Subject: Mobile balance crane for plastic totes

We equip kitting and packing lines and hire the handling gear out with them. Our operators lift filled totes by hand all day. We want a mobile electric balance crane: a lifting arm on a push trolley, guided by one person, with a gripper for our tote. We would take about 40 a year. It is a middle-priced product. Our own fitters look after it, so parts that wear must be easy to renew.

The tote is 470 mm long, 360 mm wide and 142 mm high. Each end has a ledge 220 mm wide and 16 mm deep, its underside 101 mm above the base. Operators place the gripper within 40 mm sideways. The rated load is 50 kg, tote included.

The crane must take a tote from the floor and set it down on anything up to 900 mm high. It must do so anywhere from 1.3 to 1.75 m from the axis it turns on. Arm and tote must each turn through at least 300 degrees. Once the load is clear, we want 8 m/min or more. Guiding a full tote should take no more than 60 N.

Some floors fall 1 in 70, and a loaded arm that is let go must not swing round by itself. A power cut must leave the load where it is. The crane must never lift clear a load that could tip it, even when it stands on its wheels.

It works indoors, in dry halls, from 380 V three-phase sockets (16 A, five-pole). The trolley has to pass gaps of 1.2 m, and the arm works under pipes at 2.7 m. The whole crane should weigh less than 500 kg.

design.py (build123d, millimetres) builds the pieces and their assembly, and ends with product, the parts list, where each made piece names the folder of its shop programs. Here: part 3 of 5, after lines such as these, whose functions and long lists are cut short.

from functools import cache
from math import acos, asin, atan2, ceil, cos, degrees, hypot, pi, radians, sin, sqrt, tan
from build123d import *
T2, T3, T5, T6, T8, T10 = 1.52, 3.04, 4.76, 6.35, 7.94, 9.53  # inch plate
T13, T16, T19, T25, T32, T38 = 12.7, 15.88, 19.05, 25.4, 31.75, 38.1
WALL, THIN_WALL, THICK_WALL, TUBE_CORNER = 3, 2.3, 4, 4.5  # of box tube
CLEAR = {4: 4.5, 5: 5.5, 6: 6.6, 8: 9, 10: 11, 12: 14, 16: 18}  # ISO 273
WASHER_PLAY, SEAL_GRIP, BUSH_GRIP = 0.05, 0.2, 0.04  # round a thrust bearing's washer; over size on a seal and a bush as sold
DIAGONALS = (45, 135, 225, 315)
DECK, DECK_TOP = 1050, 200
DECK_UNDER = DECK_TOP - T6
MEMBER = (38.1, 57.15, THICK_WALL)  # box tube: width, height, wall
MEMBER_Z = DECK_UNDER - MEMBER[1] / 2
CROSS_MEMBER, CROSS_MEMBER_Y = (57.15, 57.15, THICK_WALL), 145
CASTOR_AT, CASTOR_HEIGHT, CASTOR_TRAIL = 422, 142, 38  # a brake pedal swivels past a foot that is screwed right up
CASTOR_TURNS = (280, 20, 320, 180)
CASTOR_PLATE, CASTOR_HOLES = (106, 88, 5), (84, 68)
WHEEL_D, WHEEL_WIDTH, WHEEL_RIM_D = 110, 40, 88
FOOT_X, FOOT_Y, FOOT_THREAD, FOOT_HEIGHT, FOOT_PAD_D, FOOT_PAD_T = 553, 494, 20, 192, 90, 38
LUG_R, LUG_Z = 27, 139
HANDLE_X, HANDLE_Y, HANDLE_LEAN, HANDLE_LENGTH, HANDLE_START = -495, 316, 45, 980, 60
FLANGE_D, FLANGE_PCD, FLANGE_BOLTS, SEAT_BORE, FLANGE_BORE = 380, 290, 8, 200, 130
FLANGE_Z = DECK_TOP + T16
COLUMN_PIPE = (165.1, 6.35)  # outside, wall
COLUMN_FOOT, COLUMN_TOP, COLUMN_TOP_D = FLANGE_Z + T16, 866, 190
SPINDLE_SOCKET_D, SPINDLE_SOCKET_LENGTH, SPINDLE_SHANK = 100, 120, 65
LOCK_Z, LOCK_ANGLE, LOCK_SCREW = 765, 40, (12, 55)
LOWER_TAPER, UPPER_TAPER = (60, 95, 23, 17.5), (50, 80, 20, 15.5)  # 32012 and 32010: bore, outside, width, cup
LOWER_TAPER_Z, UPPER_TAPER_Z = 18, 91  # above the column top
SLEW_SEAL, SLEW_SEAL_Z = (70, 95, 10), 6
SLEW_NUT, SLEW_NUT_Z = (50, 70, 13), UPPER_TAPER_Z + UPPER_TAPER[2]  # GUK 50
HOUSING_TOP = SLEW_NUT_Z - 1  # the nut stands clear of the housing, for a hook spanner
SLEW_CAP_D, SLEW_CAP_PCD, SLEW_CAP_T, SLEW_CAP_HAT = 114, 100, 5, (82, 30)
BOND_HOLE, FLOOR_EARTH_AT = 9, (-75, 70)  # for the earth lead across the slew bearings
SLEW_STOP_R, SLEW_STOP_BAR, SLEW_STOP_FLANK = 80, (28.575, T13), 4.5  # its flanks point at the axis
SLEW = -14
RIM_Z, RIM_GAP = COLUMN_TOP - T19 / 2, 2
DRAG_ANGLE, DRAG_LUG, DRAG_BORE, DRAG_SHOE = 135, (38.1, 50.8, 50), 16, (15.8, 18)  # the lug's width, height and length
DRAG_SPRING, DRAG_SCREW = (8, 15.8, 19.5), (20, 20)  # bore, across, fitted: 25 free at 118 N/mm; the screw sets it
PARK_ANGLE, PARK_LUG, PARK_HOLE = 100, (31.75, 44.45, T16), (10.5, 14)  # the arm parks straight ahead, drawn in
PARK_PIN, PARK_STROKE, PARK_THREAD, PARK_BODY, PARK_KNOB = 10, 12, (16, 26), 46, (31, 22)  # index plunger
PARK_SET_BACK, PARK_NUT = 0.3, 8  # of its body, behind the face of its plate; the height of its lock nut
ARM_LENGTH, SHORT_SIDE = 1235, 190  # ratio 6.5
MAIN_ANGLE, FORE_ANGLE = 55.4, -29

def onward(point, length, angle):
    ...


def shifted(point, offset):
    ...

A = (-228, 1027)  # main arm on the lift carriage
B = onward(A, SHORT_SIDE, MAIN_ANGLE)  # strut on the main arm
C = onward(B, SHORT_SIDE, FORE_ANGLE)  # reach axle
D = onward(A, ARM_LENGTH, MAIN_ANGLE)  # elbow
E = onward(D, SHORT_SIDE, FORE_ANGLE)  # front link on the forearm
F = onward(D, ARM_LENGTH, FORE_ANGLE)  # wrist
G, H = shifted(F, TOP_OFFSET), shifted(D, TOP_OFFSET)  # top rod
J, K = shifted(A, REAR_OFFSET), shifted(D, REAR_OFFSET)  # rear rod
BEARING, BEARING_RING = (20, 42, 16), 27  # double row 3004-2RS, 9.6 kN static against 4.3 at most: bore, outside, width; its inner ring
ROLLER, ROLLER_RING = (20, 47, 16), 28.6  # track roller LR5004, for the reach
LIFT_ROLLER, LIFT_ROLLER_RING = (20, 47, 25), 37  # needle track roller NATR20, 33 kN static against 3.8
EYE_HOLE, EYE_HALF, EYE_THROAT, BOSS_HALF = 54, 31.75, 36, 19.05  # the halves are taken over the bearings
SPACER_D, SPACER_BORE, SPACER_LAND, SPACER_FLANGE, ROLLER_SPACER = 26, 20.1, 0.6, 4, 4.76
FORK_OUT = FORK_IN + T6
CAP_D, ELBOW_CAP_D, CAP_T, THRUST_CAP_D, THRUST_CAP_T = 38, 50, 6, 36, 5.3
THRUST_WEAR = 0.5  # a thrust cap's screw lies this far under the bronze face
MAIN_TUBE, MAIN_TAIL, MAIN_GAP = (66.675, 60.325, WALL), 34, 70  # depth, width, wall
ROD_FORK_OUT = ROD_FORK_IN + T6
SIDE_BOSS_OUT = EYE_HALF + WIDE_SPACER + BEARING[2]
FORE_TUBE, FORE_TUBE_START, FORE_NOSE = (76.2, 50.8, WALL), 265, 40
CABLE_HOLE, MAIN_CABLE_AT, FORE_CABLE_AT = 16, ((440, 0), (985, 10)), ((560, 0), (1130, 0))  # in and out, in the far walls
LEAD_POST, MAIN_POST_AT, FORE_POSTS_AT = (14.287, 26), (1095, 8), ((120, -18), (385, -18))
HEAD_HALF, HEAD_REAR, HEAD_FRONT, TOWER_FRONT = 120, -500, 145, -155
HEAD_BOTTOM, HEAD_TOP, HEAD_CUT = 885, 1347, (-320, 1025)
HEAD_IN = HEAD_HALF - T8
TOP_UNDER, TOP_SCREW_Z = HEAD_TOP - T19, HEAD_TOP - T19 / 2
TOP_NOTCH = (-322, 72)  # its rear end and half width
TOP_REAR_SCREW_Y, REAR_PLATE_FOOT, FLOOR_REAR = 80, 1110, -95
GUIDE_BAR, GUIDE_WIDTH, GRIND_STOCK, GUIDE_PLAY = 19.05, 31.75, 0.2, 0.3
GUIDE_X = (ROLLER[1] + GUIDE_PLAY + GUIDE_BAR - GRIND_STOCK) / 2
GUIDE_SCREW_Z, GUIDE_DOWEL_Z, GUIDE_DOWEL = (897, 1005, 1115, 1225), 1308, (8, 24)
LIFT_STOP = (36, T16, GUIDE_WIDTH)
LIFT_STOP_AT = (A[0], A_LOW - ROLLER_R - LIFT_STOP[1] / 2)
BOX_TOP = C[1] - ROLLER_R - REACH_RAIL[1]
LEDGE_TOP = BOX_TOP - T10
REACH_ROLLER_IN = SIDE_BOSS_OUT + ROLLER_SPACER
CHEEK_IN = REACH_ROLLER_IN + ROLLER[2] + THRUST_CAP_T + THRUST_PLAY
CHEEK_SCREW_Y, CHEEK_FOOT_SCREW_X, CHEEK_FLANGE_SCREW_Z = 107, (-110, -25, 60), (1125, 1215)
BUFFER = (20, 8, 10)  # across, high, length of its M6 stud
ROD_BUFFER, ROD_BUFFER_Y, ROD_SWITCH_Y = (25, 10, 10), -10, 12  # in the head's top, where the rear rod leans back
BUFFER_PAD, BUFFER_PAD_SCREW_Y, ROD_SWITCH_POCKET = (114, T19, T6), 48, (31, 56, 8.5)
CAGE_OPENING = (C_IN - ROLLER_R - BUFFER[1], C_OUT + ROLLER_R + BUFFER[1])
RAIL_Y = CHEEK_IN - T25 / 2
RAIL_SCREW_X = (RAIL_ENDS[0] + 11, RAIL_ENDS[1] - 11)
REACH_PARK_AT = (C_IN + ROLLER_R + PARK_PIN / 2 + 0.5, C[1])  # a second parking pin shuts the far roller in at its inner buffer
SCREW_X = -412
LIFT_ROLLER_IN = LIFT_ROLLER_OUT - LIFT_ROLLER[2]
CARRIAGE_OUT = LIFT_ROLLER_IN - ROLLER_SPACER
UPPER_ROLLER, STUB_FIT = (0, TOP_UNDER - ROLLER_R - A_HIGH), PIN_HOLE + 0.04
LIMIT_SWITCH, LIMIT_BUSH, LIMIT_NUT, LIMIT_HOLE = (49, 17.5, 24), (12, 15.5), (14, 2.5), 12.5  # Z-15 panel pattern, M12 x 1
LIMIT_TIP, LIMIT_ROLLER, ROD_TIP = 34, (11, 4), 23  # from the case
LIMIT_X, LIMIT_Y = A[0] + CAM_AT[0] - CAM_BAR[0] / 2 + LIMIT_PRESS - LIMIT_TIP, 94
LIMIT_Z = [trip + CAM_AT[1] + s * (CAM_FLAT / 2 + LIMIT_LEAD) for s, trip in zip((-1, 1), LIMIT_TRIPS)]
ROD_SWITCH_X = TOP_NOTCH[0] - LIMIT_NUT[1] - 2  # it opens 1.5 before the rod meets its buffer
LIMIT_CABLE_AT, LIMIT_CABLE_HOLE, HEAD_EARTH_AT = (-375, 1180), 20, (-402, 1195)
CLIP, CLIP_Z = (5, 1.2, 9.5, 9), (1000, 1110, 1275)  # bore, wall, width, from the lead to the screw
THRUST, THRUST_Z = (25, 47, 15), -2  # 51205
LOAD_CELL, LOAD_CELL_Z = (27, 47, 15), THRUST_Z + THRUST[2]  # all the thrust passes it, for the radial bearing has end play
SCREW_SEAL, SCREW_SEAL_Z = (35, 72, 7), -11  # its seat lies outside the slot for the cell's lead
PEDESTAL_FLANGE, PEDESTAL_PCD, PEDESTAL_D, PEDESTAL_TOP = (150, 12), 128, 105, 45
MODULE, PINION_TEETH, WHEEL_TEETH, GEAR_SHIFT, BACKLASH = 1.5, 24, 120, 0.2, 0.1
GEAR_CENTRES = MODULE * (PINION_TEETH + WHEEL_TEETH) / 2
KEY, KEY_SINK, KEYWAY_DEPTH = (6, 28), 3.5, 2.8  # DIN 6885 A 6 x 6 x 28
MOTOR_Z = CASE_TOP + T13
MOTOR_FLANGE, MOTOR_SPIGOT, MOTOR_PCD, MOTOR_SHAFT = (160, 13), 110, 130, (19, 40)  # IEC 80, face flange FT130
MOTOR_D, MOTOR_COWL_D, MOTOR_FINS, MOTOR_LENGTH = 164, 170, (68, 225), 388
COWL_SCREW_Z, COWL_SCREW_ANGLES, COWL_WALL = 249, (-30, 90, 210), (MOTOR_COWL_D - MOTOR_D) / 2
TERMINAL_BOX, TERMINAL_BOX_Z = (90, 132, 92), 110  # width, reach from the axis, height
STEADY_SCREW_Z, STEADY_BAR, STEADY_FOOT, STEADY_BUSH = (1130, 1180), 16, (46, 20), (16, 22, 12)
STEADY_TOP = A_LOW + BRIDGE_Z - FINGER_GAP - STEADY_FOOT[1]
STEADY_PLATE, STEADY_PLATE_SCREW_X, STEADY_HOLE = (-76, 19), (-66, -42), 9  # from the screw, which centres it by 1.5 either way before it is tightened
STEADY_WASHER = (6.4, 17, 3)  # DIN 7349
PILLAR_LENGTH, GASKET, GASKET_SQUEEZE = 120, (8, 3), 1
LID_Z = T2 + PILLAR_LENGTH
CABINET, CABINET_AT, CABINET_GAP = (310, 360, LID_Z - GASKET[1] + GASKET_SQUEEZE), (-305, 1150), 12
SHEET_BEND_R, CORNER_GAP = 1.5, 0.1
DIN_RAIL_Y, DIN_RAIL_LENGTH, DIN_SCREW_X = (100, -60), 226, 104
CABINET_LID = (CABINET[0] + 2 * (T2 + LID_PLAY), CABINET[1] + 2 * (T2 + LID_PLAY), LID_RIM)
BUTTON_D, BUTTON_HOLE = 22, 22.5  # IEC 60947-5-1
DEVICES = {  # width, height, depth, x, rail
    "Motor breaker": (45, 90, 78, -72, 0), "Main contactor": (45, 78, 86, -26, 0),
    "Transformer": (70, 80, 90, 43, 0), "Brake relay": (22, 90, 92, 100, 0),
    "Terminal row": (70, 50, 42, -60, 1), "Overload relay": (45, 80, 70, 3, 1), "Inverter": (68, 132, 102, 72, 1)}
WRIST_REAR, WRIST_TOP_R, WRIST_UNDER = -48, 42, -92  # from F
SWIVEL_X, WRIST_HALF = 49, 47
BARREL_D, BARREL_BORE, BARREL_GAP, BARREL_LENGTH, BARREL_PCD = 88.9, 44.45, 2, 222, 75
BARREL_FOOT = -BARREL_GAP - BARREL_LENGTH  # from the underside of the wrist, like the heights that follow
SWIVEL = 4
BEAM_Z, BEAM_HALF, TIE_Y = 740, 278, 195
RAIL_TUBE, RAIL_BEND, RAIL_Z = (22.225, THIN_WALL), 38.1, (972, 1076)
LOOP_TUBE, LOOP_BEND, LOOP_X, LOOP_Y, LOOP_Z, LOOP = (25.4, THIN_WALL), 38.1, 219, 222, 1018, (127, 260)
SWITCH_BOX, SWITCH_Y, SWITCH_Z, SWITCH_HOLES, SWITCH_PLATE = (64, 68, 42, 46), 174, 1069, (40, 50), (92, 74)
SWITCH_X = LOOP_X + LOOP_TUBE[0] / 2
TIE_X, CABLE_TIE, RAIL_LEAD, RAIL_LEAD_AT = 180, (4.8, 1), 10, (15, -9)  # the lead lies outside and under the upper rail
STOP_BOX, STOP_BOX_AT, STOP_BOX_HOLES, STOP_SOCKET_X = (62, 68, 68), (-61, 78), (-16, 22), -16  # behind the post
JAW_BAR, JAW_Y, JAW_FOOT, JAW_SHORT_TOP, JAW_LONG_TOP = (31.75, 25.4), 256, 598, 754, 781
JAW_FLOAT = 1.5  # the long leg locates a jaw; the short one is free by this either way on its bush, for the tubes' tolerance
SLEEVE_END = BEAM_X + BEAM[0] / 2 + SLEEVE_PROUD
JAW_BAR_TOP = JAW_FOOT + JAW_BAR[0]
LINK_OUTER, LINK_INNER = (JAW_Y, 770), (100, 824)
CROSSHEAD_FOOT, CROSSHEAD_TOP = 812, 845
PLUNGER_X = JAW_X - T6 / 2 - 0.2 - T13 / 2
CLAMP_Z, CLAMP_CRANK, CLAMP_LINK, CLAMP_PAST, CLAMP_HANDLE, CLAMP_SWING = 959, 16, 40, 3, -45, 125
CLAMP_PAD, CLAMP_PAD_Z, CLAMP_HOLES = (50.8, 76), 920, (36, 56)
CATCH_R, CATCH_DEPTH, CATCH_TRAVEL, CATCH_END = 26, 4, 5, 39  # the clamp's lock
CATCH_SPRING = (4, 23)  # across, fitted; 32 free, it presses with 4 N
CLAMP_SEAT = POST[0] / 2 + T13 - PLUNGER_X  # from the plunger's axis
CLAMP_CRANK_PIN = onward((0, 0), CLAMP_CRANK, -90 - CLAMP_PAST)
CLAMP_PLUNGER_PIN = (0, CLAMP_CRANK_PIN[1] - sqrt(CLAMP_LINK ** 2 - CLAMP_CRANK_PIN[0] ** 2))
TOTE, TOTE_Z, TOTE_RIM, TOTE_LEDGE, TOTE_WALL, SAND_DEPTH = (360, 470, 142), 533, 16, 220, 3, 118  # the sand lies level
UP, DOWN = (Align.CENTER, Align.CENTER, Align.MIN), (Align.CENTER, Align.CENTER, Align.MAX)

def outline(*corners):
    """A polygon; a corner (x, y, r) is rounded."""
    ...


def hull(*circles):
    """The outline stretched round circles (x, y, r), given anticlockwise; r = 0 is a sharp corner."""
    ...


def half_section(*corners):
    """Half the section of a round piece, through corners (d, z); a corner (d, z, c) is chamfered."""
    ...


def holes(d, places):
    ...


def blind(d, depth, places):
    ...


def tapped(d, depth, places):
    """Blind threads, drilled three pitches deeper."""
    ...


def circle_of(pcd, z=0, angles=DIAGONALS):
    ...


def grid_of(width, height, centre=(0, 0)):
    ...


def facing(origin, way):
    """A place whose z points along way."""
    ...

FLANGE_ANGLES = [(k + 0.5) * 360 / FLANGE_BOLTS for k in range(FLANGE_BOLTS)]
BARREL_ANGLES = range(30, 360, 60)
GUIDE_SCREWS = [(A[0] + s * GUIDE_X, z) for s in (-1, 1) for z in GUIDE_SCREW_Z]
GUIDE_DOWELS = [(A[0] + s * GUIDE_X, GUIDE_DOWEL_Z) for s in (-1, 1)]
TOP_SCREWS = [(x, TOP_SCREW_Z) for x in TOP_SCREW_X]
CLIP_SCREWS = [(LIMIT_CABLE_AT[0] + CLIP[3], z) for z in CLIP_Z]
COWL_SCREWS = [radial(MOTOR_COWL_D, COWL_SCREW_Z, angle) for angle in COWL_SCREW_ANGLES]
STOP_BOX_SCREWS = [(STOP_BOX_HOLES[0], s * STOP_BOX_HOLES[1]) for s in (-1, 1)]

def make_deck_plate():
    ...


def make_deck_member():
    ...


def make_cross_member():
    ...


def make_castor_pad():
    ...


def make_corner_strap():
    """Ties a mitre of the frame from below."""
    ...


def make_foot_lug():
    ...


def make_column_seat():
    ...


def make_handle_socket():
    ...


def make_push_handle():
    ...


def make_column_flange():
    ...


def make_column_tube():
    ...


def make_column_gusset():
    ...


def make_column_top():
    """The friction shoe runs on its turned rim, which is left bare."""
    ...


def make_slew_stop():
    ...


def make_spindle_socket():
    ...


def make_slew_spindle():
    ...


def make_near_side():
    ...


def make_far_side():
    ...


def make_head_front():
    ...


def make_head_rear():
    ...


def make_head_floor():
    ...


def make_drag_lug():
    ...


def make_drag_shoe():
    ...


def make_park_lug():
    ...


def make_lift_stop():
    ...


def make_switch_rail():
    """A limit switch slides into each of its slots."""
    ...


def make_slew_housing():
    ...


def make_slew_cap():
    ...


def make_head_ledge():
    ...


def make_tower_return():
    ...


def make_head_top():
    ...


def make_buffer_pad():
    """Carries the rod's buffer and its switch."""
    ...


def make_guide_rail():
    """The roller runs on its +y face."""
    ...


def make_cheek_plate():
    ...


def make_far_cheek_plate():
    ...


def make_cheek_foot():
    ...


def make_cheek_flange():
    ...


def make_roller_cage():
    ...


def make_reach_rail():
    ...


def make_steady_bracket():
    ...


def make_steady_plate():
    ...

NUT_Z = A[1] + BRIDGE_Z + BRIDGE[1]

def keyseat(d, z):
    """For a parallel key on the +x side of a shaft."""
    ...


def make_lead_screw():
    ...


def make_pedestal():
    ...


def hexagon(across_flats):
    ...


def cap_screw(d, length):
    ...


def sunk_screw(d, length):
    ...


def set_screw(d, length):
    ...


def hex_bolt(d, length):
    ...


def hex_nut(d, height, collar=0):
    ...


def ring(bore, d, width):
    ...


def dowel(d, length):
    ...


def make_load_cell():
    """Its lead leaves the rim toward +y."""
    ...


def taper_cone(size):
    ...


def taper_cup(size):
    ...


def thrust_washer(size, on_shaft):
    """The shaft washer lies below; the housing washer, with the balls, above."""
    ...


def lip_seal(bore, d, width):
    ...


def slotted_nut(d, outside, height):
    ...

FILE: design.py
@cache
def make_park_body():
    """Of an index plunger; the end of its thread lies on z = 0."""
    d, length = PARK_THREAD
    with BuildPart() as body:
        revolve(half_section((0, 0), (d, 0, 0.6), (d, PARK_BODY), (0, PARK_BODY)), Axis.Z)
        extrude(Plane.XY.offset(length) * hexagon(19), 8)
        Hole(PARK_PIN / 2 + 0.05)
    return body.part


@cache
def make_park_pin():
    """Drawn back and turned into its rest; a quarter turn lets its spring push it out."""
    (d, height), foot = PARK_KNOB, PARK_BODY + PARK_STROKE
    with BuildPart() as pin:
        revolve(half_section((0, 0), (PARK_PIN, 0, 0.6), (PARK_PIN, foot), (18, foot), (18, foot + 10), (d, foot + 14), (d, foot + height, 3), (0, foot + height)), Axis.Z)
    return pin.part


@cache
def make_key():
    with BuildPart() as key:
        extrude(keyseat(2 * KEY_SINK, 0), KEY[0])
    return key.part


@cache
def make_buffer(size=BUFFER):
    d, height, stud = size
    with BuildPart() as buffer:
        revolve(half_section((0, -stud), (6, -stud, 0.6), (6, 0), (d, 0), (d - 2, height, 1), (0, height)), Axis.Z)
    return buffer.part


CASTOR_CROWN, CASTOR_FORK_OUT = CASTOR_HEIGHT - 18, WHEEL_WIDTH / 2 + 6.2


@cache
def make_castor_plate():
    with BuildPart() as plate:
        with BuildSketch(Plane.XY.offset(CASTOR_HEIGHT)):
            RectangleRounded(*CASTOR_PLATE[:2], 8)
        extrude(amount=-CASTOR_PLATE[2])
        holes(CLEAR[8], [(x, y, CASTOR_HEIGHT) for x, y in grid_of(*CASTOR_HOLES)])
        revolve(half_section((0, CASTOR_CROWN - 10), (28, CASTOR_CROWN - 10), (28, CASTOR_CROWN - 6.1), (16, CASTOR_CROWN - 6.1), (16, CASTOR_CROWN),
                             (66, CASTOR_CROWN), (66, CASTOR_HEIGHT), (0, CASTOR_HEIGHT)), Axis.Z)
    return plate.part


@cache
def make_castor_fork():
    axle, inside = (CASTOR_TRAIL, WHEEL_D / 2), CASTOR_FORK_OUT - 4
    with BuildPart() as fork:
        for s in (-1, 1):
            extrude(Plane.XZ.offset(s * (inside + 2)) * hull((*axle, 16), (42, CASTOR_CROWN, 0), (-26, CASTOR_CROWN, 0)), 2, both=True)
        with Locations((8, 0, CASTOR_CROWN)):
            Box(68, 2 * CASTOR_FORK_OUT, 6, align=DOWN)
        blind(16.1, 6, [(0, 0, CASTOR_CROWN)])
        holes(12, [facing((axle[0], 0, axle[1]), (0, 1, 0))])
    return fork.part


@cache
def make_castor_axle():
    with BuildPart() as axle:
        Cylinder(6, 2 * CASTOR_FORK_OUT)
        for s in (-1, 1):
            extrude(Plane.XY.offset(s * CASTOR_FORK_OUT) * hexagon(18), s * 7)
    return axle.part


@cache
def make_castor_pedal():
    with BuildPart() as pedal:
        extrude(Plane.XZ * outline((42, CASTOR_CROWN - 6), (70, CASTOR_CROWN - 8), (98, CASTOR_CROWN - 26), (100, CASTOR_CROWN - 22),
                                   (72, CASTOR_CROWN - 3), (42, CASTOR_CROWN)), 18, both=True)
    return pedal.part


@cache
def make_castor_wheel():
    half = WHEEL_WIDTH / 2
    with BuildPart() as wheel:
        revolve(half_section((12.1, -half - 2), (34, -half - 2), (40, -8), (WHEEL_RIM_D - 16, -8), (WHEEL_RIM_D - 12, -half), (WHEEL_RIM_D, -half),
                             (WHEEL_RIM_D, half), (WHEEL_RIM_D - 12, half), (WHEEL_RIM_D - 16, 8), (40, 8), (34, half + 2), (12.1, half + 2)), Axis.Z)
    return wheel.part


@cache
def make_castor_tyre():
    half = WHEEL_WIDTH / 2
    with BuildPart() as tyre:
        revolve(Plane.XZ * outline((WHEEL_RIM_D / 2, -half), (WHEEL_D / 2, -half, 5), (WHEEL_D / 2, half, 5), (WHEEL_RIM_D / 2, half)), Axis.Z)
    return tyre.part


@cache
def make_foot_pad():
    with BuildPart() as pad:
        revolve(Plane.XZ * outline((0, 0), (FOOT_PAD_D / 2, 0, 2), (FOOT_PAD_D / 2, 12, 5), (20, 26, 10), (15, FOOT_PAD_T),
                                   (FOOT_THREAD / 2, FOOT_PAD_T), (FOOT_THREAD / 2, 14), (0, 14)), Axis.Z)
    return pad.part


@cache
def make_foot_stem():
    with BuildPart() as stem:
        revolve(half_section((0, 14), (FOOT_THREAD, 14), (FOOT_THREAD, FOOT_HEIGHT, 1.5), (0, FOOT_HEIGHT)), Axis.Z)
        extrude(Plane.XY.offset(FOOT_HEIGHT) * hexagon(10), -10, mode=Mode.SUBTRACT)
    return stem.part


MOTOR_GLAND_AT = (TERMINAL_BOX[0] / 2, -102, TERMINAL_BOX_Z + 16)


@cache
def make_motor():
    (flange, flange_t), (fins_from, fins_to), core = MOTOR_FLANGE, MOTOR_FINS, MOTOR_D - 26
    width, reach, height = TERMINAL_BOX
    with BuildPart() as motor:
        revolve(half_section((0, 0), (MOTOR_SPIGOT - 12, 0), (MOTOR_SPIGOT - 12, -3), (MOTOR_SPIGOT - 0.04, -3, 0.5), (MOTOR_SPIGOT - 0.04, 0),
                             (flange, 0), (flange, flange_t, 2), (112, flange_t), (108, 22), (84, 28), (84, 38), (128, 44), (134, 56), (150, 62),
                             (150, fins_from), (core, fins_from), (core, fins_to + 110), (0, fins_to + 110)), Axis.Z)
        with Locations((0, 0, fins_from)), PolarLocations((core + MOTOR_D) / 4 - 1, 32):
            Box((MOTOR_D - core) / 2 + 2, 3.5, fins_to - fins_from, align=UP)
        with BuildSketch(Plane.XZ.offset(core / 2 - 16)):
            with Locations((0, TERMINAL_BOX_Z)):
                RectangleRounded(width, height, 8)
        extrude(amount=reach - 14 - core / 2 + 16)
        with BuildSketch(Plane.XZ.offset(reach - 14)):
            with Locations((0, TERMINAL_BOX_Z)):
                RectangleRounded(width + 4, height + 4, 10)
        extrude(amount=14)
        fillet(motor.faces().sort_by(Axis.Y)[0].edges(), 4)
        with Locations([facing((x, -reach, z), (0, -1, 0)) for x, z in grid_of(width - 20, height - 20, (0, TERMINAL_BOX_Z))]):
            Cylinder(4, 2.5, align=UP)
        extrude(Plane(MOTOR_GLAND_AT, z_dir=(1, 0, 0)) * hexagon(24), 16)
        blind(11, 40, [facing(Vector(MOTOR_GLAND_AT) + (16, 0, 0), (1, 0, 0))])
        with Locations(*circle_of(MOTOR_PCD, flange_t)):
            Cylinder(8, 7, align=UP)
        with Locations(*circle_of(MOTOR_D - 16, fins_from)):
            Cylinder(8, 14, align=DOWN)
            Cylinder(4.5, 19, align=DOWN)
        blind(8, flange_t + 7, circle_of(MOTOR_PCD, flange_t + 7))
        revolve(half_section((0, 0), (MOTOR_SHAFT[0] + 0.1, 0), (MOTOR_SHAFT[0] + 0.1, 60), (70.6, 60), (70.6, 200),
                             (20.1, 200), (20.1, 240), (0, 240)), Axis.Z, mode=Mode.SUBTRACT)
    return motor.part


@cache
def make_motor_cowl():
    r, foot = MOTOR_COWL_D / 2, MOTOR_FINS[1] - 2
    with BuildPart() as cowl:
        revolve(Plane.XZ * outline((MOTOR_D / 2, foot), (r, foot), (r, MOTOR_LENGTH, 24), (0, MOTOR_LENGTH), (0, MOTOR_LENGTH - 3),
                                   (MOTOR_D / 2, MOTOR_LENGTH - 3, 21)), Axis.Z)
        with Locations((0, 0, MOTOR_LENGTH)), GridLocations(14, 14, 6, 6):
            Box(10, 10, 10, mode=Mode.SUBTRACT)
        blind(5, 2 * COWL_WALL, COWL_SCREWS)
    return cowl.part


@cache
def make_cowl_screw():
    with BuildPart() as screw:
        revolve(half_section((0, -COWL_WALL), (5, -COWL_WALL), (5, 0), (10, 0), (10, 3.5, 1.5), (0, 3.5)), Axis.Z)
        with Locations((0, 0, 3.5)), PolarLocations(0, 2, 0, 180):
            Box(5, 1, 4, mode=Mode.SUBTRACT)
    return screw.part


MOTOR_KEY_Z = -MOTOR_SHAFT[1] / 2


@cache
def make_motor_rotor():
    d, length = MOTOR_SHAFT
    with BuildPart() as rotor:
        revolve(half_section((0, -length), (d, -length, 0.5), (d, 60.1), (70, 60.1), (70, 199.9), (20, 199.9), (20, 239.9), (0, 239.9)), Axis.Z)
        extrude(keyseat(d, MOTOR_KEY_Z), KEY[0], mode=Mode.SUBTRACT)
        tapped(6, 16, [facing((0, 0, -length), (0, 0, -1))])  # DIN 332 centre hole
    return rotor.part


@cache
def make_limit_switch():
    """The front of its case lies on z = 0."""
    d, length = LIMIT_BUSH
    with BuildPart() as switch:
        Box(*LIMIT_SWITCH, align=DOWN)
        Cylinder(d / 2, length, align=UP)
        blind(7.1, length + 8, [(0, 0, length)])
    return switch.part


@cache
def make_limit_plunger():
    d, width = LIMIT_ROLLER
    with BuildPart() as plunger:
        Cylinder(3.5, LIMIT_TIP - d / 2, align=UP)
        with Locations(facing((0, 0, LIMIT_TIP - d / 2), (0, 1, 0))):
            Cylinder(d / 2, width)
    return plunger.part


@cache
def make_rod_plunger():
    with BuildPart() as plunger:
        revolve(half_section((0, 0), (7, 0), (7, ROD_TIP, 1), (0, ROD_TIP)), Axis.Z)
    return plunger.part


@cache
def make_switch_nut():
    with BuildPart() as nut:
        extrude(hexagon(LIMIT_NUT[0]), LIMIT_NUT[1])
        Hole(LIMIT_BUSH[0] / 2)
    return nut.part


@cache
def make_cable_tie():
    """Round the handle rail, whose axis is z, and the lead beside it."""
    (width, thickness), rail, lead = CABLE_TIE, RAIL_TUBE[0] / 2, RAIL_LEAD / 2
    with BuildPart() as tie:
        extrude(hull((0, 0, rail + thickness), (*RAIL_LEAD_AT, lead + thickness)), width / 2, both=True)
        with Locations((-rail - 2, 0)):
            Box(5, 6, width + 2)
        extrude(hull((0, 0, rail), (*RAIL_LEAD_AT, lead)), width, both=True, mode=Mode.SUBTRACT)
    return tie.part


@cache
def make_lead_clip(size=CLIP):
    bore, wall, width, reach = size
    loop = (-reach, bore / 2 + wall)
    with BuildPart() as clip:
        with BuildSketch(Plane.XZ):
            Polygon((-reach, 0), (5, 0), (5, 2 * wall), (-reach, 2 * wall), align=None)
            with Locations(loop):
                Circle(bore / 2 + wall)
                Circle(bore / 2, mode=Mode.SUBTRACT)
        extrude(amount=width / 2, both=True)
        holes(CLEAR[4], [(0, 0)])
    return clip.part


@cache
def make_pillar():
    stud = T2 + CABINET_GAP + T8 - 0.5
    with BuildPart() as pillar:
        extrude(hexagon(10), PILLAR_LENGTH)
        Cylinder(3, stud, align=DOWN)
        tapped(6, 14, [(0, 0, PILLAR_LENGTH)])
    return pillar.part


@cache
def make_lid_gasket():
    """Drawn at its free thickness; the cabinet's rim sinks into it."""
    width, height = (size - 2 * (T2 + SHEET_BEND_R) for size in CABINET_LID[:2])
    with BuildPart() as gasket:
        Box(width, height, GASKET[1], align=DOWN)
        Box(width - 2 * GASKET[0], height - 2 * GASKET[0], GASKET[1], align=DOWN, mode=Mode.SUBTRACT)
    return gasket.part


@cache
def make_din_rail():
    """IEC 60715 top hat, 35 x 7.5."""
    with BuildPart() as rail:
        extrude(Plane.YZ * outline((-17.5, 7.5), (-17.5, 6.5), (-13.5, 6.5), (-13.5, 0), (13.5, 0), (13.5, 6.5), (17.5, 6.5), (17.5, 7.5),
                                   (12.5, 7.5), (12.5, 1), (-12.5, 1), (-12.5, 7.5)), DIN_RAIL_LENGTH / 2, both=True)
        holes(CLEAR[4], [(s * DIN_SCREW_X, 0) for s in (-1, 1)])
    return rail.part


@cache
def make_device(name):
    """Switchgear for the 35 mm rail, with a terminal shelf at each end."""
    width, height, depth = DEVICES[name][:3]
    half, shelf = height / 2, 7.5 + 0.6 * depth
    side = [(17.6, 7.5), (17.6, 6.5), (17, 6.5), (18.5, 4), (half, 4), (half, shelf), (0.55 * half, shelf), (0.55 * half, 7.5 + depth)]
    with BuildPart() as device:
        extrude(Plane.YZ * outline(*side, *[(-y, z) for y, z in reversed(side)]), width / 2, both=True)
        poles = max(2, round(width / 13))
        with Locations((0, 0, shelf)), GridLocations(width / poles, 1.55 * half, poles, 2):
            Cylinder(3, 4, align=DOWN, mode=Mode.SUBTRACT)
    return device.part


@cache
def make_gland():
    with BuildPart() as gland:
        extrude(hexagon(24), 5)
        revolve(half_section((0, -9), (20, -9), (20, 6), (24, 6), (24, 26, 4), (0, 26)), Axis.Z)
        Hole(6.5)
    return gland.part


@cache
def make_gland_nut():
    with BuildPart() as nut:
        extrude(hexagon(26), 6)
        Hole(10)
    return nut.part


@cache
def grommet(hole, wall):
    with BuildPart() as part:
        revolve(half_section((hole - 5, -wall - 1.5), (hole - 1, -wall - 1.5), (hole + 2, -wall), (hole, -wall), (hole, 0), (hole + 4, 0),
                             (hole + 4, 1.5), (hole - 5, 1.5)), Axis.Z)
    return part.part


@cache
def make_button_block():
    """The part of a 22 mm panel device that lies behind the lid, whose outer face is z = 0."""
    with BuildPart() as block:
        with Locations((0, 0, -T2)):
            Box(40, 44, 48, align=DOWN)
        blind(BUTTON_D, 14, [(0, 0, -T2)])
    return block.part


@cache
def make_stop_head():
    with BuildPart() as head:
        revolve(Plane.XZ * outline((0, -12), (BUTTON_D / 2, -12), (BUTTON_D / 2, 0), (15, 0), (15, 12), (10, 12), (10, 20), (20, 20), (20, 32, 8), (0, 34)), Axis.Z)
    return head.part


@cache
def make_start_head():
    with BuildPart() as head:
        revolve(half_section((0, -12), (BUTTON_D, -12), (BUTTON_D, 0), (29, 0), (29, 11, 1), (23, 11), (23, 9), (0, 9)), Axis.Z)
    return head.part


STOP_FACE = facing((STOP_BOX[0] / 2, 0, STOP_BOX[2] / 2), (1, 0, 0))
STOP_OUTLET = facing((0, STOP_BOX[1] / 2, STOP_BOX[2] / 2), (0, 1, 0))
SOCKET, CONTROL_PLUG_LENGTH = (18, 9), 46  # M18 x 0.75 coupling of a keyed seven-pole connector


@cache
def make_stop_box():
    """With the arm lead's socket on top, and a gland for the lead to the lever switches."""
    with BuildPart() as box:
        Box(*STOP_BOX, align=UP)
        fillet(box.edges().filter_by(Axis.X), 4)
        with Locations((STOP_SOCKET_X, 0, STOP_BOX[2])):
            Cylinder(SOCKET[0] / 2, SOCKET[1], align=UP)
        extrude(STOP_OUTLET * hexagon(19), 18)
        blind(9, 30, [STOP_OUTLET * Pos(0, 0, 18)])
        blind(BUTTON_D, 14, [STOP_FACE])
        tapped(4, 11, [facing((x, y, 0), (0, 0, -1)) for x, y in STOP_BOX_SCREWS])
    return box.part


@cache
def make_control_plug():
    (d, depth), length = SOCKET, CONTROL_PLUG_LENGTH
    with BuildPart() as plug:
        revolve(half_section((d, 1), (22, 1), (22, 16, 1), (19, 16), (19, length, 3), (9, length), (9, length - 14), (0, length - 14), (0, depth), (d, depth)), Axis.Z)
    return plug.part


@cache
def make_isolator_knob():
    with BuildPart() as knob:
        Box(48, 48, 6, align=UP)
        Cylinder(16, 14, align=UP)
        Cylinder(BUTTON_D / 2, 12, align=DOWN)
        Box(10, 44, 30, align=UP)
    return knob.part


@cache
def make_plug():
    """IEC 60309, 16 A, five poles; the cable enters at z = 0."""
    with BuildPart() as plug:
        revolve(half_section((0, 0), (26, 0, 2), (30, 25), (52, 50), (60, 55), (60, 100), (56, 100), (56, 137), (50, 137), (50, 102), (0, 102)), Axis.Z)
        with Locations((0, 0, 102)), PolarLocations(14, 5):
            Cylinder(2.5, 30, align=UP)
    return plug.part


SWITCH_ENTRY, SWITCH_BOSS_R = 30, 18


@cache
def make_switch_base():
    width, height, base, _ = SWITCH_BOX
    with BuildPart() as box:
        with BuildSketch():
            RectangleRounded(width, height, 4)
        extrude(amount=base)
        with Locations(facing((0, 0, SWITCH_ENTRY), (1, 0, 0))):
            Cylinder(SWITCH_BOSS_R, width)
        tapped(4, 11, [facing((s * SWITCH_HOLES[0] / 2, s * SWITCH_HOLES[1] / 2, 0), (0, 0, -1)) for s in (-1, 1)])
        blind(CABLE_HOLE + 5, 20, [facing((0, 0, 0), (0, 0, -1))])
        blind(CABLE_HOLE, 20, [facing((width / 2, 0, SWITCH_ENTRY), (1, 0, 0))])
    return box.part


SWITCH_PIVOT = sum(SWITCH_BOX[2:]) - 8


@cache
def make_switch_cover():
    width, height, base, cover = SWITCH_BOX
    with BuildPart() as box:
        with BuildSketch(Plane.XY.offset(base)):
            RectangleRounded(width, height, 4)
        extrude(amount=cover)
        fillet(box.edges().group_by(Axis.Z)[-1], 3)
        with Locations(facing((0, 0, SWITCH_ENTRY), (1, 0, 0))):
            Cylinder(SWITCH_BOSS_R, width, mode=Mode.SUBTRACT)
        with Locations((0, 0, base + cover)):
            Box(8.2, 20, 16, align=DOWN, mode=Mode.SUBTRACT)
        with Locations(facing((0, 0, SWITCH_PIVOT), (1, 0, 0))):
            Cylinder(2, 10)
    return box.part


@cache
def make_switch_lever():
    with BuildPart() as lever:
        revolve(half_section((0, 0), (8, 0), (8, 30), (10, 30), (10, 76), (0, 76)), Axis.Z)
        with Locations(facing((0, 0, 0), (1, 0, 0))):
            Cylinder(5, 8)
            Hole(2.05)
    return lever.part


@cache
def make_switch_boot():
    with BuildPart() as boot:
        revolve(Plane.XZ * outline((4, 12), (8.5, 18, 2), (8.5, 24, 3), (5, 30), (4, 30)), Axis.Z)
    return boot.part


@cache
def make_switch_knob():
    with BuildPart() as knob:
        with Locations((0, 0, 75)):
            Sphere(8)
        blind(10, 12, [(0, 0, 76)])
    return knob.part


# The toggle clamp's parts: x forward, y up, from the handle's pivot.
CLAMP_BARREL = (CROSSHEAD_TOP - CLAMP_Z + 30, CLAMP_PLUNGER_PIN[1] - 7)


@cache
def make_clamp_base():
    pad_y, crank = CLAMP_PAD_Z - CLAMP_Z, CLAMP_CRANK_PIN
    open_stop = onward(onward((0, 0), 14, CLAMP_HANDLE + CLAMP_SWING), 8, CLAMP_HANDLE + CLAMP_SWING + 90)
    with BuildSketch() as quadrant:
        with BuildLine():
            rim = CenterArc((0, 0), CATCH_R, CLAMP_HANDLE - 18, CLAMP_SWING + 36)
            Polyline(rim @ 1, (0, 0), rim @ 0)
        make_face()
        with PolarLocations(CATCH_R, 2, CLAMP_HANDLE, CLAMP_SWING, endpoint=True):
            Rectangle(2 * CATCH_DEPTH + 0.4, 4.2, mode=Mode.SUBTRACT)
    with BuildPart() as base:
        with Locations((CLAMP_SEAT, pad_y)):
            Box(4, CLAMP_PAD[1], CLAMP_PAD[0], align=(Align.MIN, Align.CENTER, Align.CENTER))
        for s in (-1, 1):
            extrude(Plane.XY.offset(s * 8) * hull((0, 0, 8), (*open_stop, 5), (CLAMP_SEAT, 0, 0), (CLAMP_SEAT, -32, 0)), 1.5, both=True)
            extrude(Plane.XY.offset(s * 8) * quadrant.sketch, 1.5, both=True)
        Cylinder(2.5, 16)
        with Locations(open_stop, (crank[0] - 7.5, crank[1])):
            Cylinder(2, 16)
        with Locations((CLAMP_SEAT, sum(CLAMP_BARREL) / 2)):
            Box(-CLAMP_SEAT, CLAMP_BARREL[1] - CLAMP_BARREL[0], 10, align=(Align.MIN, Align.CENTER, Align.CENTER))
        with Locations(facing((0, sum(CLAMP_BARREL) / 2, 0), (0, 1, 0))):
            Cylinder(9, CLAMP_BARREL[1] - CLAMP_BARREL[0])
            Cylinder(5.55, CLAMP_BARREL[1] - CLAMP_BARREL[0], mode=Mode.SUBTRACT)
        blind(CLEAR[5], 4, [facing((CLAMP_SEAT + 4, y, z), (1, 0, 0)) for z, y in grid_of(*CLAMP_HOLES, (0, pad_y))])
    return base.part


ALONG_HANDLE = Rot(0, 0, CLAMP_HANDLE)
FROM_X = (Align.MIN, Align.CENTER, Align.CENTER)


@cache
def clamp_lever():
    with BuildPart() as lever:
        extrude(hull((0, 0, 6), (*onward((0, 0), 90, CLAMP_HANDLE), 6)), 3, both=True)
        extrude(hull((0, 0, 5.5), (*CLAMP_CRANK_PIN, 5.5)), 3, both=True)
    return lever.part


@cache
def make_clamp_handle():
    with BuildPart() as handle:
        add(clamp_lever())
        holes(5.1, [(0, 0), CLAMP_CRANK_PIN])
        with Locations(ALONG_HANDLE * Pos(CATCH_R + 4, 0)):
            Box(CATCH_END + CATCH_SPRING[1] - CATCH_R - 4, CATCH_SPRING[0] + 0.6, 6, align=FROM_X, mode=Mode.SUBTRACT)
    return handle.part


@cache
def make_clamp_catch():
    """Slides on the handle; its two teeth drop into the base's notches, shut and open."""
    with BuildPart() as catch:
        with Locations(ALONG_HANDLE * Pos(CATCH_R + 1, 0)):
            Box(CATCH_END - CATCH_R - 1, 16, 19, align=FROM_X)
            Box(CATCH_END - CATCH_R - 1, 12.2, 6.2, align=FROM_X, mode=Mode.SUBTRACT)
        with Locations(ALONG_HANDLE * Pos(CATCH_R + 4, 0)):
            Box(CATCH_END - CATCH_R - 4, CATCH_SPRING[0] + 0.4, 6.2, align=FROM_X)
        with Locations([ALONG_HANDLE * Pos(CATCH_R - CATCH_DEPTH, 0, s * 8) for s in (-1, 1)]):
            Box(CATCH_DEPTH + 1, 4, 3, align=FROM_X)
    return catch.part


@cache
def make_clamp_grip():
    with BuildPart() as grip:
        with Locations(facing((*onward((0, 0), CATCH_END + CATCH_TRAVEL, CLAMP_HANDLE), 0), (*onward((0, 0), 1, CLAMP_HANDLE), 0))):
            Cone(7.5, 9, 68, align=UP)
        fillet(grip.edges().filter_by(GeomType.CIRCLE).sort_by(Axis.X)[-1], 6)
        add(clamp_lever(), mode=Mode.SUBTRACT)
    return grip.part


@cache
def make_clamp_link():
    with BuildPart() as link:
        for s in (-1, 1):
            extrude(Plane.XY.offset(s * 4.6) * hull((*CLAMP_CRANK_PIN, 4.5), (*CLAMP_PLUNGER_PIN, 4.5)), 1.5, both=True)
        with Locations(CLAMP_CRANK_PIN, CLAMP_PLUNGER_PIN):
            Cylinder(2.5, 8)
    return link.part


@cache
def make_clamp_plunger():
    foot, pin = CROSSHEAD_TOP - CLAMP_Z, CLAMP_PLUNGER_PIN
    with BuildPart() as plunger:
        with Locations(facing((0, foot, 0), (0, 1, 0))):
            Cylinder(5.5, pin[1] - 6 - foot, align=UP)
        extrude(hull((*pin, 4.5), (-4.5, pin[1] - 8, 0), (4.5, pin[1] - 8, 0)), 3, both=True)
        holes(5.1, [pin])
        tapped(6, 16, [facing((0, foot, 0), (0, -1, 0))])
    return plunger.part


@cache
def make_tote():
    width, length, height = TOTE
    wall_x, wall_y, ledge = width / 2 - TOTE_RIM, length / 2 - TOTE_RIM, JAW_BAR_TOP + T5 - TOTE_Z
    with BuildPart() as tote:
        for z, thickness, less in ((0, height, TOTE_RIM), (height - 16, 16, 0), (0, 8, 6)):
            with BuildSketch(Plane.XY.offset(z)):
                RectangleRounded(width - 2 * less, length - 2 * less, 12)
            extrude(amount=thickness)
        with GridLocations(2 * wall_x, 68, 2, 7):
            Box(16, 14, height, align=UP)
        with Locations([(sx * x, sy * wall_y) for x in (115, 150) for sx in (-1, 1) for sy in (-1, 1)]):
            Box(10, 10, height, align=UP)
        with Locations([(0, s * wall_y, ledge) for s in (-1, 1)]):
            Box(TOTE_LEDGE, 2 * TOTE_RIM, 8, align=UP)
        with BuildSketch(Plane.XY.offset(TOTE_WALL)):
            RectangleRounded(2 * (wall_x - TOTE_WALL), 2 * (wall_y - TOTE_WALL), 9)
        extrude(amount=height, mode=Mode.SUBTRACT)
    return tote.part


@cache
def make_sand():
    with BuildPart() as sand:
        with BuildSketch(Plane.XY.offset(TOTE_WALL)):
            RectangleRounded(TOTE[0] - 2 * (TOTE_RIM + TOTE_WALL), TOTE[1] - 2 * (TOTE_RIM + TOTE_WALL), 9)
        extrude(amount=SAND_DEPTH)
    return sand.part


# ================================================================ places
HEAD = Rot(0, 0, SLEW)
GEARS = HEAD * Pos(SCREW_X, 0, HEAD_TOP)
MOTOR = GEARS * Pos(-GEAR_CENTRES, 0, MOTOR_Z)
PINION = MOTOR * Rot(0, 0, 180 / PINION_TEETH)
NUT = HEAD * Pos(SCREW_X, 0, NUT_Z)
SLEW_AXIS = HEAD * Pos(0, 0, COLUMN_TOP)
WRIST = HEAD * Pos(F[0] + SWIVEL_X, 0, F[1] + WRIST_UNDER)
BARREL = WRIST * Rot(0, 0, SWIVEL)
GRIPPER = HEAD * Pos(F[0] + SWIVEL_X, 0, 0) * Rot(0, 0, SWIVEL)
CLAMP = GRIPPER * Pos(PLUNGER_X, 0, CLAMP_Z) * Rot(90, 0, 0)
OVER = Rot(180, 0, 0)


def side(point=(0, 0), angle=0, out=0):
    """In the arm's plane: x along angle, z toward the near side."""
    return HEAD * Pos(point[0], -out, point[1]) * Rot(90, 0, 0) * Rot(0, 0, angle)


def pair(point, angle, inside, thickness):
    """The near and the far one of two plates."""
    return [side(point, angle, inside), side(point, angle, -inside - thickness)]


def both(point, out):
    """On the near and the far side, z outward."""
    return [side(point, 0, out), side(point, 0, -out) * OVER]


def level_pair(z):
    return [HEAD * Pos(0, 0, z) * OVER, HEAD * Pos(0, 0, z)]


def upright(x, z=0):
    """Across the head: x up, z to the rear."""
    return HEAD * Plane((x, 0, z), x_dir=(0, 0, 1), z_dir=(-1, 0, 0)).location


def across(x, y=0, z=0):
    """Across the gripper: x along its beams, y up, z toward the operator."""
    return GRIPPER * Plane.YZ.location * Pos(y, z, x)


SIDES = (-1, 1)  # near, far
CORNERS = grid_of(2, 2)
CASTORS = [Pos(sx * CASTOR_AT, sy * CASTOR_AT) for sx, sy in CORNERS]
FORKS = [at * Rot(0, 0, turn) for at, turn in zip(CASTORS, CASTOR_TURNS)]
WHEELS = [at * Pos(CASTOR_TRAIL, 0, WHEEL_D / 2) * Rot(90, 0, 0) for at in FORKS]
FEET = [Pos(sx * FOOT_X, sy * FOOT_Y) * Rot(0, 0, 0 if sx > 0 else 180) for sx, sy in CORNERS]
HANDLE = Pos(HANDLE_X, 0, DECK_TOP) * Rot(0, -HANDLE_LEAN, 0)
LOCK = Rot(0, 0, LOCK_ANGLE)
PANEL = side(CABINET_AT, 0, -HEAD_HALF - CABINET_GAP) * Rot(0, 180, 0)
LID = PANEL * Pos(0, 0, LID_Z + T2)
TOP_END = HEAD * Plane.YZ.offset(TOP_NOTCH[0]).location * Pos(0, TOP_SCREW_Z)
LIMITS = [*[HEAD * Plane((LIMIT_X, LIMIT_Y, z), x_dir=(0, 0, 1), z_dir=(1, 0, 0)).location for z in LIMIT_Z],
          TOP_END * Pos(ROD_SWITCH_Y, 0, ROD_SWITCH_X - TOP_NOTCH[0])]
LIMIT_PANELS = [((LIMIT_BUSH[1] - T5) / 2, T5)] * 2 + [(TOP_NOTCH[0] - ROD_SWITCH_X, T6)]  # from the case, and thickness
STEADY = HEAD * Pos(SCREW_X, 0, STEADY_TOP)
DRAG, PARK = (HEAD * Rot(0, 0, angle) * Plane.YZ.offset(COLUMN_TOP_D / 2).location * Pos(0, RIM_Z) for angle in (DRAG_ANGLE, PARK_ANGLE))  # on the rim
PARK_PLATES = [(PARK * Pos(0, 0, RIM_GAP), PARK_LUG[2]), (both(REACH_PARK_AT, CHEEK_IN)[1], T8)]  # inner face, and thickness
PARK_PINS = [at * Pos(0, 0, PARK_SET_BACK) for at, _ in PARK_PLATES]
MAIN, FORE = side(A, MAIN_ANGLE), side(D, FORE_ANGLE)
LEAD_POSTS = [link * Pos(*at, -face) * OVER * Rot(0, 0, 90)
              for link, face, places in ((MAIN, MAIN_TUBE[1] / 2 + T6, [MAIN_POST_AT]), (FORE, FORK_OUT, FORE_POSTS_AT)) for at in places]
MOUTH = MAIN * Plane.YZ.offset(ARM_LENGTH - MAIN_GAP).location
ROOT_TOP = FORE * Rot(-90, 0, 0) * Pos(0, 0, FORE_TUBE[0] / 2)

SWITCHES = [across(SWITCH_X + T5, s * SWITCH_Y, SWITCH_Z) * Rot(0, 0, 90 - 90 * s) for s in SIDES]
LOOPS = [GRIPPER * Pos(LOOP_X + LOOP[0] / 2, s * LOOP_Y, LOOP_Z) * Rot(90, 0, 0) for s in SIDES]
STOP_STATION = GRIPPER * Pos(*STOP_BOX_AT, RAIL_Z[0] + RAIL_TUBE[0] / 2 + T5)
CONTROL_PLUG = STOP_STATION * Pos(STOP_SOCKET_X, 0, STOP_BOX[2])
JAWS = [GRIPPER * Pos(0, s * JAW_Y) for s in SIDES]
JAW_PINS = [at * facing((s * SLEEVE_END, 0, BEAM_Z), (s, 0, 0)) for at in JAWS for s in SIDES]
JAW_PLAYS = 2 * [JAW_FLOAT, 0]
LINK_ANGLE = degrees(atan2(LINK_INNER[1] - LINK_OUTER[1], LINK_OUTER[0] - LINK_INNER[0]))
PLUG = Pos(1990, 900, 30) * Rot(0, 0, 190) * Rot(0, 90, 0)
UPPER = shifted(A, UPPER_ROLLER)
BARREL_SCREWS = circle_of(BARREL_PCD, BARREL_FOOT - T10, BARREL_ANGLES)

# Each entry of these tables is a near and a far copy: pivot, distance from the middle, then the bodies that carry it.
BEARINGS = {  # outer ring's body, inner ring's body
    "A": (A, EYE_HALF, "main arm", "carriage"), "B": (B, EYE_HALF, "main arm", "strut"),
    "C": (C, EYE_HALF, "front link", "reach axle"), "E": (E, EYE_HALF, "front link", "forearm"),
    "F": (F, EYE_HALF, "forearm", "wrist"), "G": (G, EYE_HALF, "top rod", "wrist"), "J": (J, EYE_HALF, "rear rod", "carriage"),
    "D": (D, BOSS_HALF, "elbow", "main arm"), "H": (H, BOSS_HALF, "elbow", "top rod"), "K": (K, BOSS_HALF, "elbow", "rear rod"),
    "C side": (C, SIDE_BOSS_OUT, "strut", "reach axle"), "D side": (D, SIDE_BOSS_OUT, "forearm", "main arm")}
ROLLERS = {"A": (A, LIFT_ROLLER_IN, "carriage"), "upper": (UPPER, LIFT_ROLLER_IN, "carriage"), "C": (C, REACH_ROLLER_IN, "reach axle")}
ROLLER_KINDS = {"A": ("Lift roller", LIFT_ROLLER[2]), "upper": ("Lift roller", LIFT_ROLLER[2]), "C": ("Roller", ROLLER[2])}  # piece, width
PAIRS = {
    "Spacer": {"B": (B, EYE_HALF, "strut"), "E": (E, EYE_HALF, "forearm"), "F": (F, EYE_HALF, "wrist"), "G": (G, EYE_HALF, "wrist")},
    "Thin spacer": {"H": (H, BOSS_HALF, "top rod"), "K": (K, BOSS_HALF, "rear rod")},
    "Wide spacer": {"D": (D, BOSS_HALF, "main arm"), "C": (C, EYE_HALF, "reach axle")},
    "Long spacer": {"A": (A, EYE_HALF, "carriage"), "J": (J, EYE_HALF, "carriage")},
    "Roller spacer": {key: (point, out - ROLLER_SPACER, body) for key, (point, out, body) in ROLLERS.items()},
    "Pin cap": {"B": (B, FORK_OUT, "strut"), "E": (E, FORK_OUT, "forearm"), "F": (F, FORK_OUT, "wrist"), "G": (G, FORK_OUT, "wrist"),
                "H": (H, ROD_FORK_OUT, "top rod"), "K": (K, ROD_FORK_OUT, "rear rod"), "J": (J, CARRIAGE_OUT, "carriage")},
    "Elbow cap": {"D": (D, SIDE_BOSS_OUT, "main arm")},
    "Thrust cap": {key: (point, out + ROLLER_KINDS[key][1], body) for key, (point, out, body) in ROLLERS.items()},
    **{f"{kind} inner ring": {key: entry for key, entry in ROLLERS.items() if ROLLER_KINDS[key][0] == kind} for kind in ("Lift roller", "Roller")},
    "Bearing inner ring": {key: (point, out - BEARING[2], inner) for key, (point, out, _, inner) in BEARINGS.items()},
    "Bearing outer ring": {key: (point, out - BEARING[2], outer) for key, (point, out, outer, _) in BEARINGS.items()}}
PAIRS["Pin screw"] = {key: (point, out + head, body) for cap, head in (("Pin cap", CAP_T), ("Elbow cap", CAP_T), ("Thrust cap", THRUST_CAP_T - THRUST_WEAR))
                      for key, (point, out, body) in PAIRS[cap].items()}
EYES, BOSSES, ARM_PINS, ROD_PINS = "ABCEFGJ", "DHK", "BEFG", "HK"


def pairs_of(piece):
    return [at for point, out, _ in PAIRS[piece].values() for at in both(point, out)]


if __name__ == "__main__":
    assembly = Compound(children=[
        Pos(0, 0, DECK_UNDER) * make_deck_plate(),  # Deck plate-1
        *[Rot(0, 0, a) * Pos(0, (MEMBER[0] - DECK) / 2, MEMBER_Z) * OVER * make_deck_member() for a in (0, 90, 180, 270)],  # Deck member
        *[Pos(0, s * CROSS_MEMBER_Y, MEMBER_Z) * make_cross_member() for s in SIDES],  # Cross member
        *[at * Pos(0, 0, CASTOR_HEIGHT) * make_castor_pad() for at in CASTORS],  # Castor pad
        *[Rot(0, 0, a) * Pos(-DECK / 2, -DECK / 2, DECK_UNDER - MEMBER[1] - T8) * make_corner_strap() for a in (0, 90, 180, 270)],  # Corner strap
        *[at * Pos(0, 0, LUG_Z) * make_foot_lug() for at in FEET],  # Foot lug
        Pos(0, 0, DECK_TOP) * make_column_seat(),  # Column seat-1
        *[HANDLE * Pos(0, s * HANDLE_Y) * make_handle_socket() for s in SIDES],  # Handle socket
        HANDLE * Pos(0, 0, HANDLE_LENGTH) * Rot(0, 90, 0) * make_push_handle(),  # Push handle-1
        *[at * make_castor_plate() for at in CASTORS],  # Castor plate
        *[at * make_castor_fork() for at in FORKS],  # Castor fork
        *[at * make_castor_axle() for at in WHEELS],  # Castor axle
        *[at * make_castor_pedal() for at in FORKS[::3]],  # Castor pedal
        *[at * make_castor_wheel() for at in WHEELS],  # Castor wheel
        *[at * make_castor_tyre() for at in WHEELS],  # Castor tyre
        *[at * Pos(x, y, CASTOR_HEIGHT - CASTOR_PLATE[2]) * OVER * cap_screw(8, 16) for at in CASTORS for x, y in grid_of(*CASTOR_HOLES)],  # Castor screw
        *[at * make_foot_pad() for at in FEET],  # Foot pad
        *[at * make_foot_stem() for at in FEET],  # Foot stem

        Pos(0, 0, FLANGE_Z) * make_column_flange(),  # Column flange-1
        LOCK * Pos(0, 0, COLUMN_FOOT) * make_column_tube(),  # Column tube-1
        *[Rot(0, 0, a) * Pos(COLUMN_PIPE[0] / 2, 0, COLUMN_FOOT) * Rot(90, 0, 0) * make_column_gusset() for a in DIAGONALS],  # Column gusset
        Pos(0, 0, COLUMN_TOP) * make_column_top(),  # Column top-1
        LOCK * Pos(0, 0, COLUMN_TOP) * make_spindle_socket(),  # Spindle socket-1
        Pos(0, 0, COLUMN_TOP) * make_slew_spindle(),  # Slew spindle-1
        LOCK * facing((SPINDLE_SHANK / 2 + 0.02 + LOCK_SCREW[1], 0, LOCK_Z), (1, 0, 0)) * hex_bolt(*LOCK_SCREW),  # Spindle lock screw-1
        *[Pos(at) * hex_bolt(16, 35) for at in circle_of(FLANGE_PCD, COLUMN_FOOT, FLANGE_ANGLES)],  # Column bolt
        Rot(0, 0, 90) * Pos(0, SLEW_STOP_R, COLUMN_TOP + SLEW_STOP_BAR[1] / 2) * make_slew_stop(),  # Column stop-1
        HEAD * Rot(0, 0, -90) * Pos(0, SLEW_STOP_R, HEAD_BOTTOM - SLEW_STOP_BAR[1] / 2) * make_slew_stop(),  # Head stop-1
        SLEW_AXIS * Pos(0, 0, LOWER_TAPER_Z) * taper_cone(LOWER_TAPER),  # Lower slew cone-1
        SLEW_AXIS * Pos(0, 0, LOWER_TAPER_Z) * taper_cup(LOWER_TAPER),  # Lower slew cup-1
        SLEW_AXIS * Pos(0, 0, UPPER_TAPER_Z + UPPER_TAPER[2]) * OVER * taper_cone(UPPER_TAPER),  # Upper slew cone-1
        SLEW_AXIS * Pos(0, 0, UPPER_TAPER_Z + UPPER_TAPER[2]) * OVER * taper_cup(UPPER_TAPER),  # Upper slew cup-1
        SLEW_AXIS * Pos(0, 0, SLEW_SEAL_Z) * lip_seal(*SLEW_SEAL),  # Slew seal-1
        SLEW_AXIS * Pos(0, 0, SLEW_NUT_Z) * slotted_nut(*SLEW_NUT),  # Slew nut-1
        SLEW_AXIS * make_slew_housing(),  # Slew housing-1
        SLEW_AXIS * Pos(0, 0, HOUSING_TOP) * make_slew_cap(),  # Slew cap-1
        *[SLEW_AXIS * Pos(at) * cap_screw(6, 16) for at in circle_of(SLEW_CAP_PCD, HOUSING_TOP + SLEW_CAP_T)],  # Slew cap screw
        SLEW_AXIS * Pos(0, 0, HOUSING_TOP + SLEW_CAP_HAT[1]) * grommet(BOND_HOLE, WALL),  # Cap grommet-1

        side(out=HEAD_IN) * make_near_side(),  # Near side-1
        side(out=-HEAD_HALF) * make_far_side(),  # Far side-1
        upright(HEAD_FRONT - T8 / 2, (HEAD_BOTTOM + BOX_TOP) / 2) * make_head_front(),  # Head front-1
        upright(HEAD_REAR + T8 / 2) * make_head_rear(),  # Head rear-1
        HEAD * Pos(0, 0, HEAD_BOTTOM) * make_head_floor(),  # Head floor-1
        DRAG * Pos(0, 0, RIM_GAP) * make_drag_lug(),  # Drag lug-1
        DRAG * make_drag_shoe(),  # Drag shoe-1
        DRAG * Pos(0, 0, DRAG_SHOE[1]) * ring(*DRAG_SPRING),  # Drag spring-1
        DRAG * Pos(0, 0, DRAG_SHOE[1] + DRAG_SPRING[2] + DRAG_SCREW[1]) * set_screw(*DRAG_SCREW),  # Drag screw-1
        PARK * Pos(0, 0, RIM_GAP) * make_park_lug(),  # Park lug-1
        *[at * make_park_body() for at in PARK_PINS],  # Park plunger
        *[at * make_park_pin() for at in PARK_PINS],  # Park pin
        *[at * Pos(0, 0, thickness) * hex_nut(PARK_THREAD[0], PARK_NUT) for at, thickness in PARK_PLATES],  # Park nut
        *[at * make_head_ledge() for at in level_pair(LEDGE_TOP - T13 / 2)],  # Head ledge
        *[upright(TOWER_FRONT - T10 / 2) * turn * make_tower_return() for turn in (OVER, Pos())],  # Tower return
        HEAD * Pos(0, 0, HEAD_TOP) * make_head_top(),  # Head top-1
        *[at * cap_screw(8, 20) for point in TOP_SCREWS for at in both(point, HEAD_HALF)],  # Top screw
        *[upright(HEAD_REAR, TOP_SCREW_Z) * Pos(0, s * TOP_REAR_SCREW_Y) * cap_screw(8, 20) for s in SIDES],  # Top screw
        *[side((A[0] + s * GUIDE_X, 0), 90, -y * (HEAD_IN - GUIDE_WIDTH / 2)) * Rot(90 - 90 * s, 0, 0) * make_guide_rail() for y in SIDES for s in SIDES],  # Guide rail
        *[at * cap_screw(8, 20) for point in GUIDE_SCREWS for at in both(point, HEAD_HALF)],  # Guide screw
        *[at * OVER * dowel(*GUIDE_DOWEL) for point in GUIDE_DOWELS for at in both(point, HEAD_HALF)],  # Guide dowel
        *[at * make_lift_stop() for at in both(LIFT_STOP_AT, HEAD_IN - LIFT_STOP[2] / 2)],  # Lift stop
        side(out=CHEEK_IN) * make_cheek_plate(),  # Cheek plate-1
        side(out=-CHEEK_IN - T8) * make_far_cheek_plate(),  # Far cheek plate-1
        *[at * make_cheek_foot() for at in level_pair(BOX_TOP - T10 / 2)],  # Cheek foot
        *[upright(TOWER_FRONT + T8 / 2) * turn * make_cheek_flange() for turn in (OVER, Pos())],  # Cheek flange
        *[at * make_roller_cage() for at in pair((0, 0), 0, CHEEK_IN - T25, T25)],  # Roller cage
        *[HEAD * Pos(0, s * RAIL_Y, BOX_TOP) * make_reach_rail() for s in SIDES],  # Reach rail
        *[HEAD * Pos(x, s * RAIL_Y, LEDGE_TOP) * OVER * sunk_screw(6, 16) for s in SIDES for x in RAIL_SCREW_X],  # Rail screw
        *[HEAD * facing((x, s * RAIL_Y, C[1]), (way, 0, 0)) * make_buffer() for s in SIDES for x, way in zip(CAGE_OPENING, (1, -1))],  # Buffer
        TOP_END * make_buffer_pad(),  # Buffer pad-1
        *[TOP_END * Pos(s * BUFFER_PAD_SCREW_Y, 0, T6) * cap_screw(6, 16) for s in SIDES],  # Pad screw
        TOP_END * Pos(ROD_BUFFER_Y, 0, T6) * make_buffer(ROD_BUFFER),  # Rod buffer-1
        *[HEAD * Pos(x, s * CHEEK_SCREW_Y, BOX_TOP) * cap_screw(8, 20) for s in SIDES for x in CHEEK_FOOT_SCREW_X],  # Cheek foot screw
        *[HEAD * facing((TOWER_FRONT + T8, s * CHEEK_SCREW_Y, z), (1, 0, 0)) * cap_screw(8, 16) for s in SIDES for z in CHEEK_FLANGE_SCREW_Z],  # Cheek flange screw
        side() * make_steady_bracket(),  # Steady bracket-1
        STEADY * make_steady_plate(),  # Steady plate-1
        STEADY * OVER * ring(STEADY_BUSH[0], STEADY_BUSH[1] + BUSH_GRIP, STEADY_BUSH[2]),  # Steady bush-1
        *[STEADY * Pos(x, 0, -T13) * OVER * ring(*STEADY_WASHER) for x in STEADY_PLATE_SCREW_X],  # Steady washer
        *[STEADY * Pos(x, 0, -T13 - STEADY_WASHER[2]) * OVER * cap_screw(6, 25) for x in STEADY_PLATE_SCREW_X],  # Steady plate screw
        *[upright(HEAD_REAR, z) * cap_screw(8, 20) for z in STEADY_SCREW_Z],  # Steady screw
        upright(LIMIT_X + LIMIT_BUSH[1] / 2) * make_switch_rail(),  # Switch rail-1
        *[at * make_limit_switch() for at in LIMITS[:2]],  # Limit switch
        *[at * make_limit_plunger() for at in LIMITS[:2]],  # Limit plunger
        LIMITS[2] * make_limit_switch(),  # Rod switch-1
        LIMITS[2] * make_rod_plunger(),  # Rod plunger-1
        *[at * Pos(0, 0, z) * make_switch_nut() for at, (start, panel) in zip(LIMITS, LIMIT_PANELS) for z in (start - LIMIT_NUT[1], start + panel)],  # Switch nut
        *[side(point, 0, -HEAD_IN) * make_lead_clip() for point in CLIP_SCREWS],  # Lead clip
        *[side(point, 0, 2 * CLIP[1] - HEAD_IN) * cap_screw(4, 8) for point in CLIP_SCREWS],  # Clip screw
        side(LIMIT_CABLE_AT, 0, -HEAD_IN) * grommet(LIMIT_CABLE_HOLE, T8),  # Head grommet-1

        GEARS * make_lead_screw(),  # Lead screw-1
        GEARS * make_pedestal(),  # Pedestal-1
        *[GEARS * Pos(at) * cap_screw(8, 25) for at in circle_of(PEDESTAL_PCD, PEDESTAL_FLANGE[1])],  # Pedestal screw
        GEARS * Pos(0, 0, SCREW_SEAL_Z) * lip_seal(*SCREW_SEAL),  # Screw seal-1
        GEARS * Pos(0, 0, THRUST_Z) * thrust_washer(THRUST, True),  # Thrust shaft washer-1
        GEARS * Pos(0, 0, THRUST_Z) * thrust_washer(THRUST, False),  # Thrust housing washer-1
        GEARS * Pos(0, 0, LOAD_CELL_Z) * make_load_cell(),  # Load cell-1
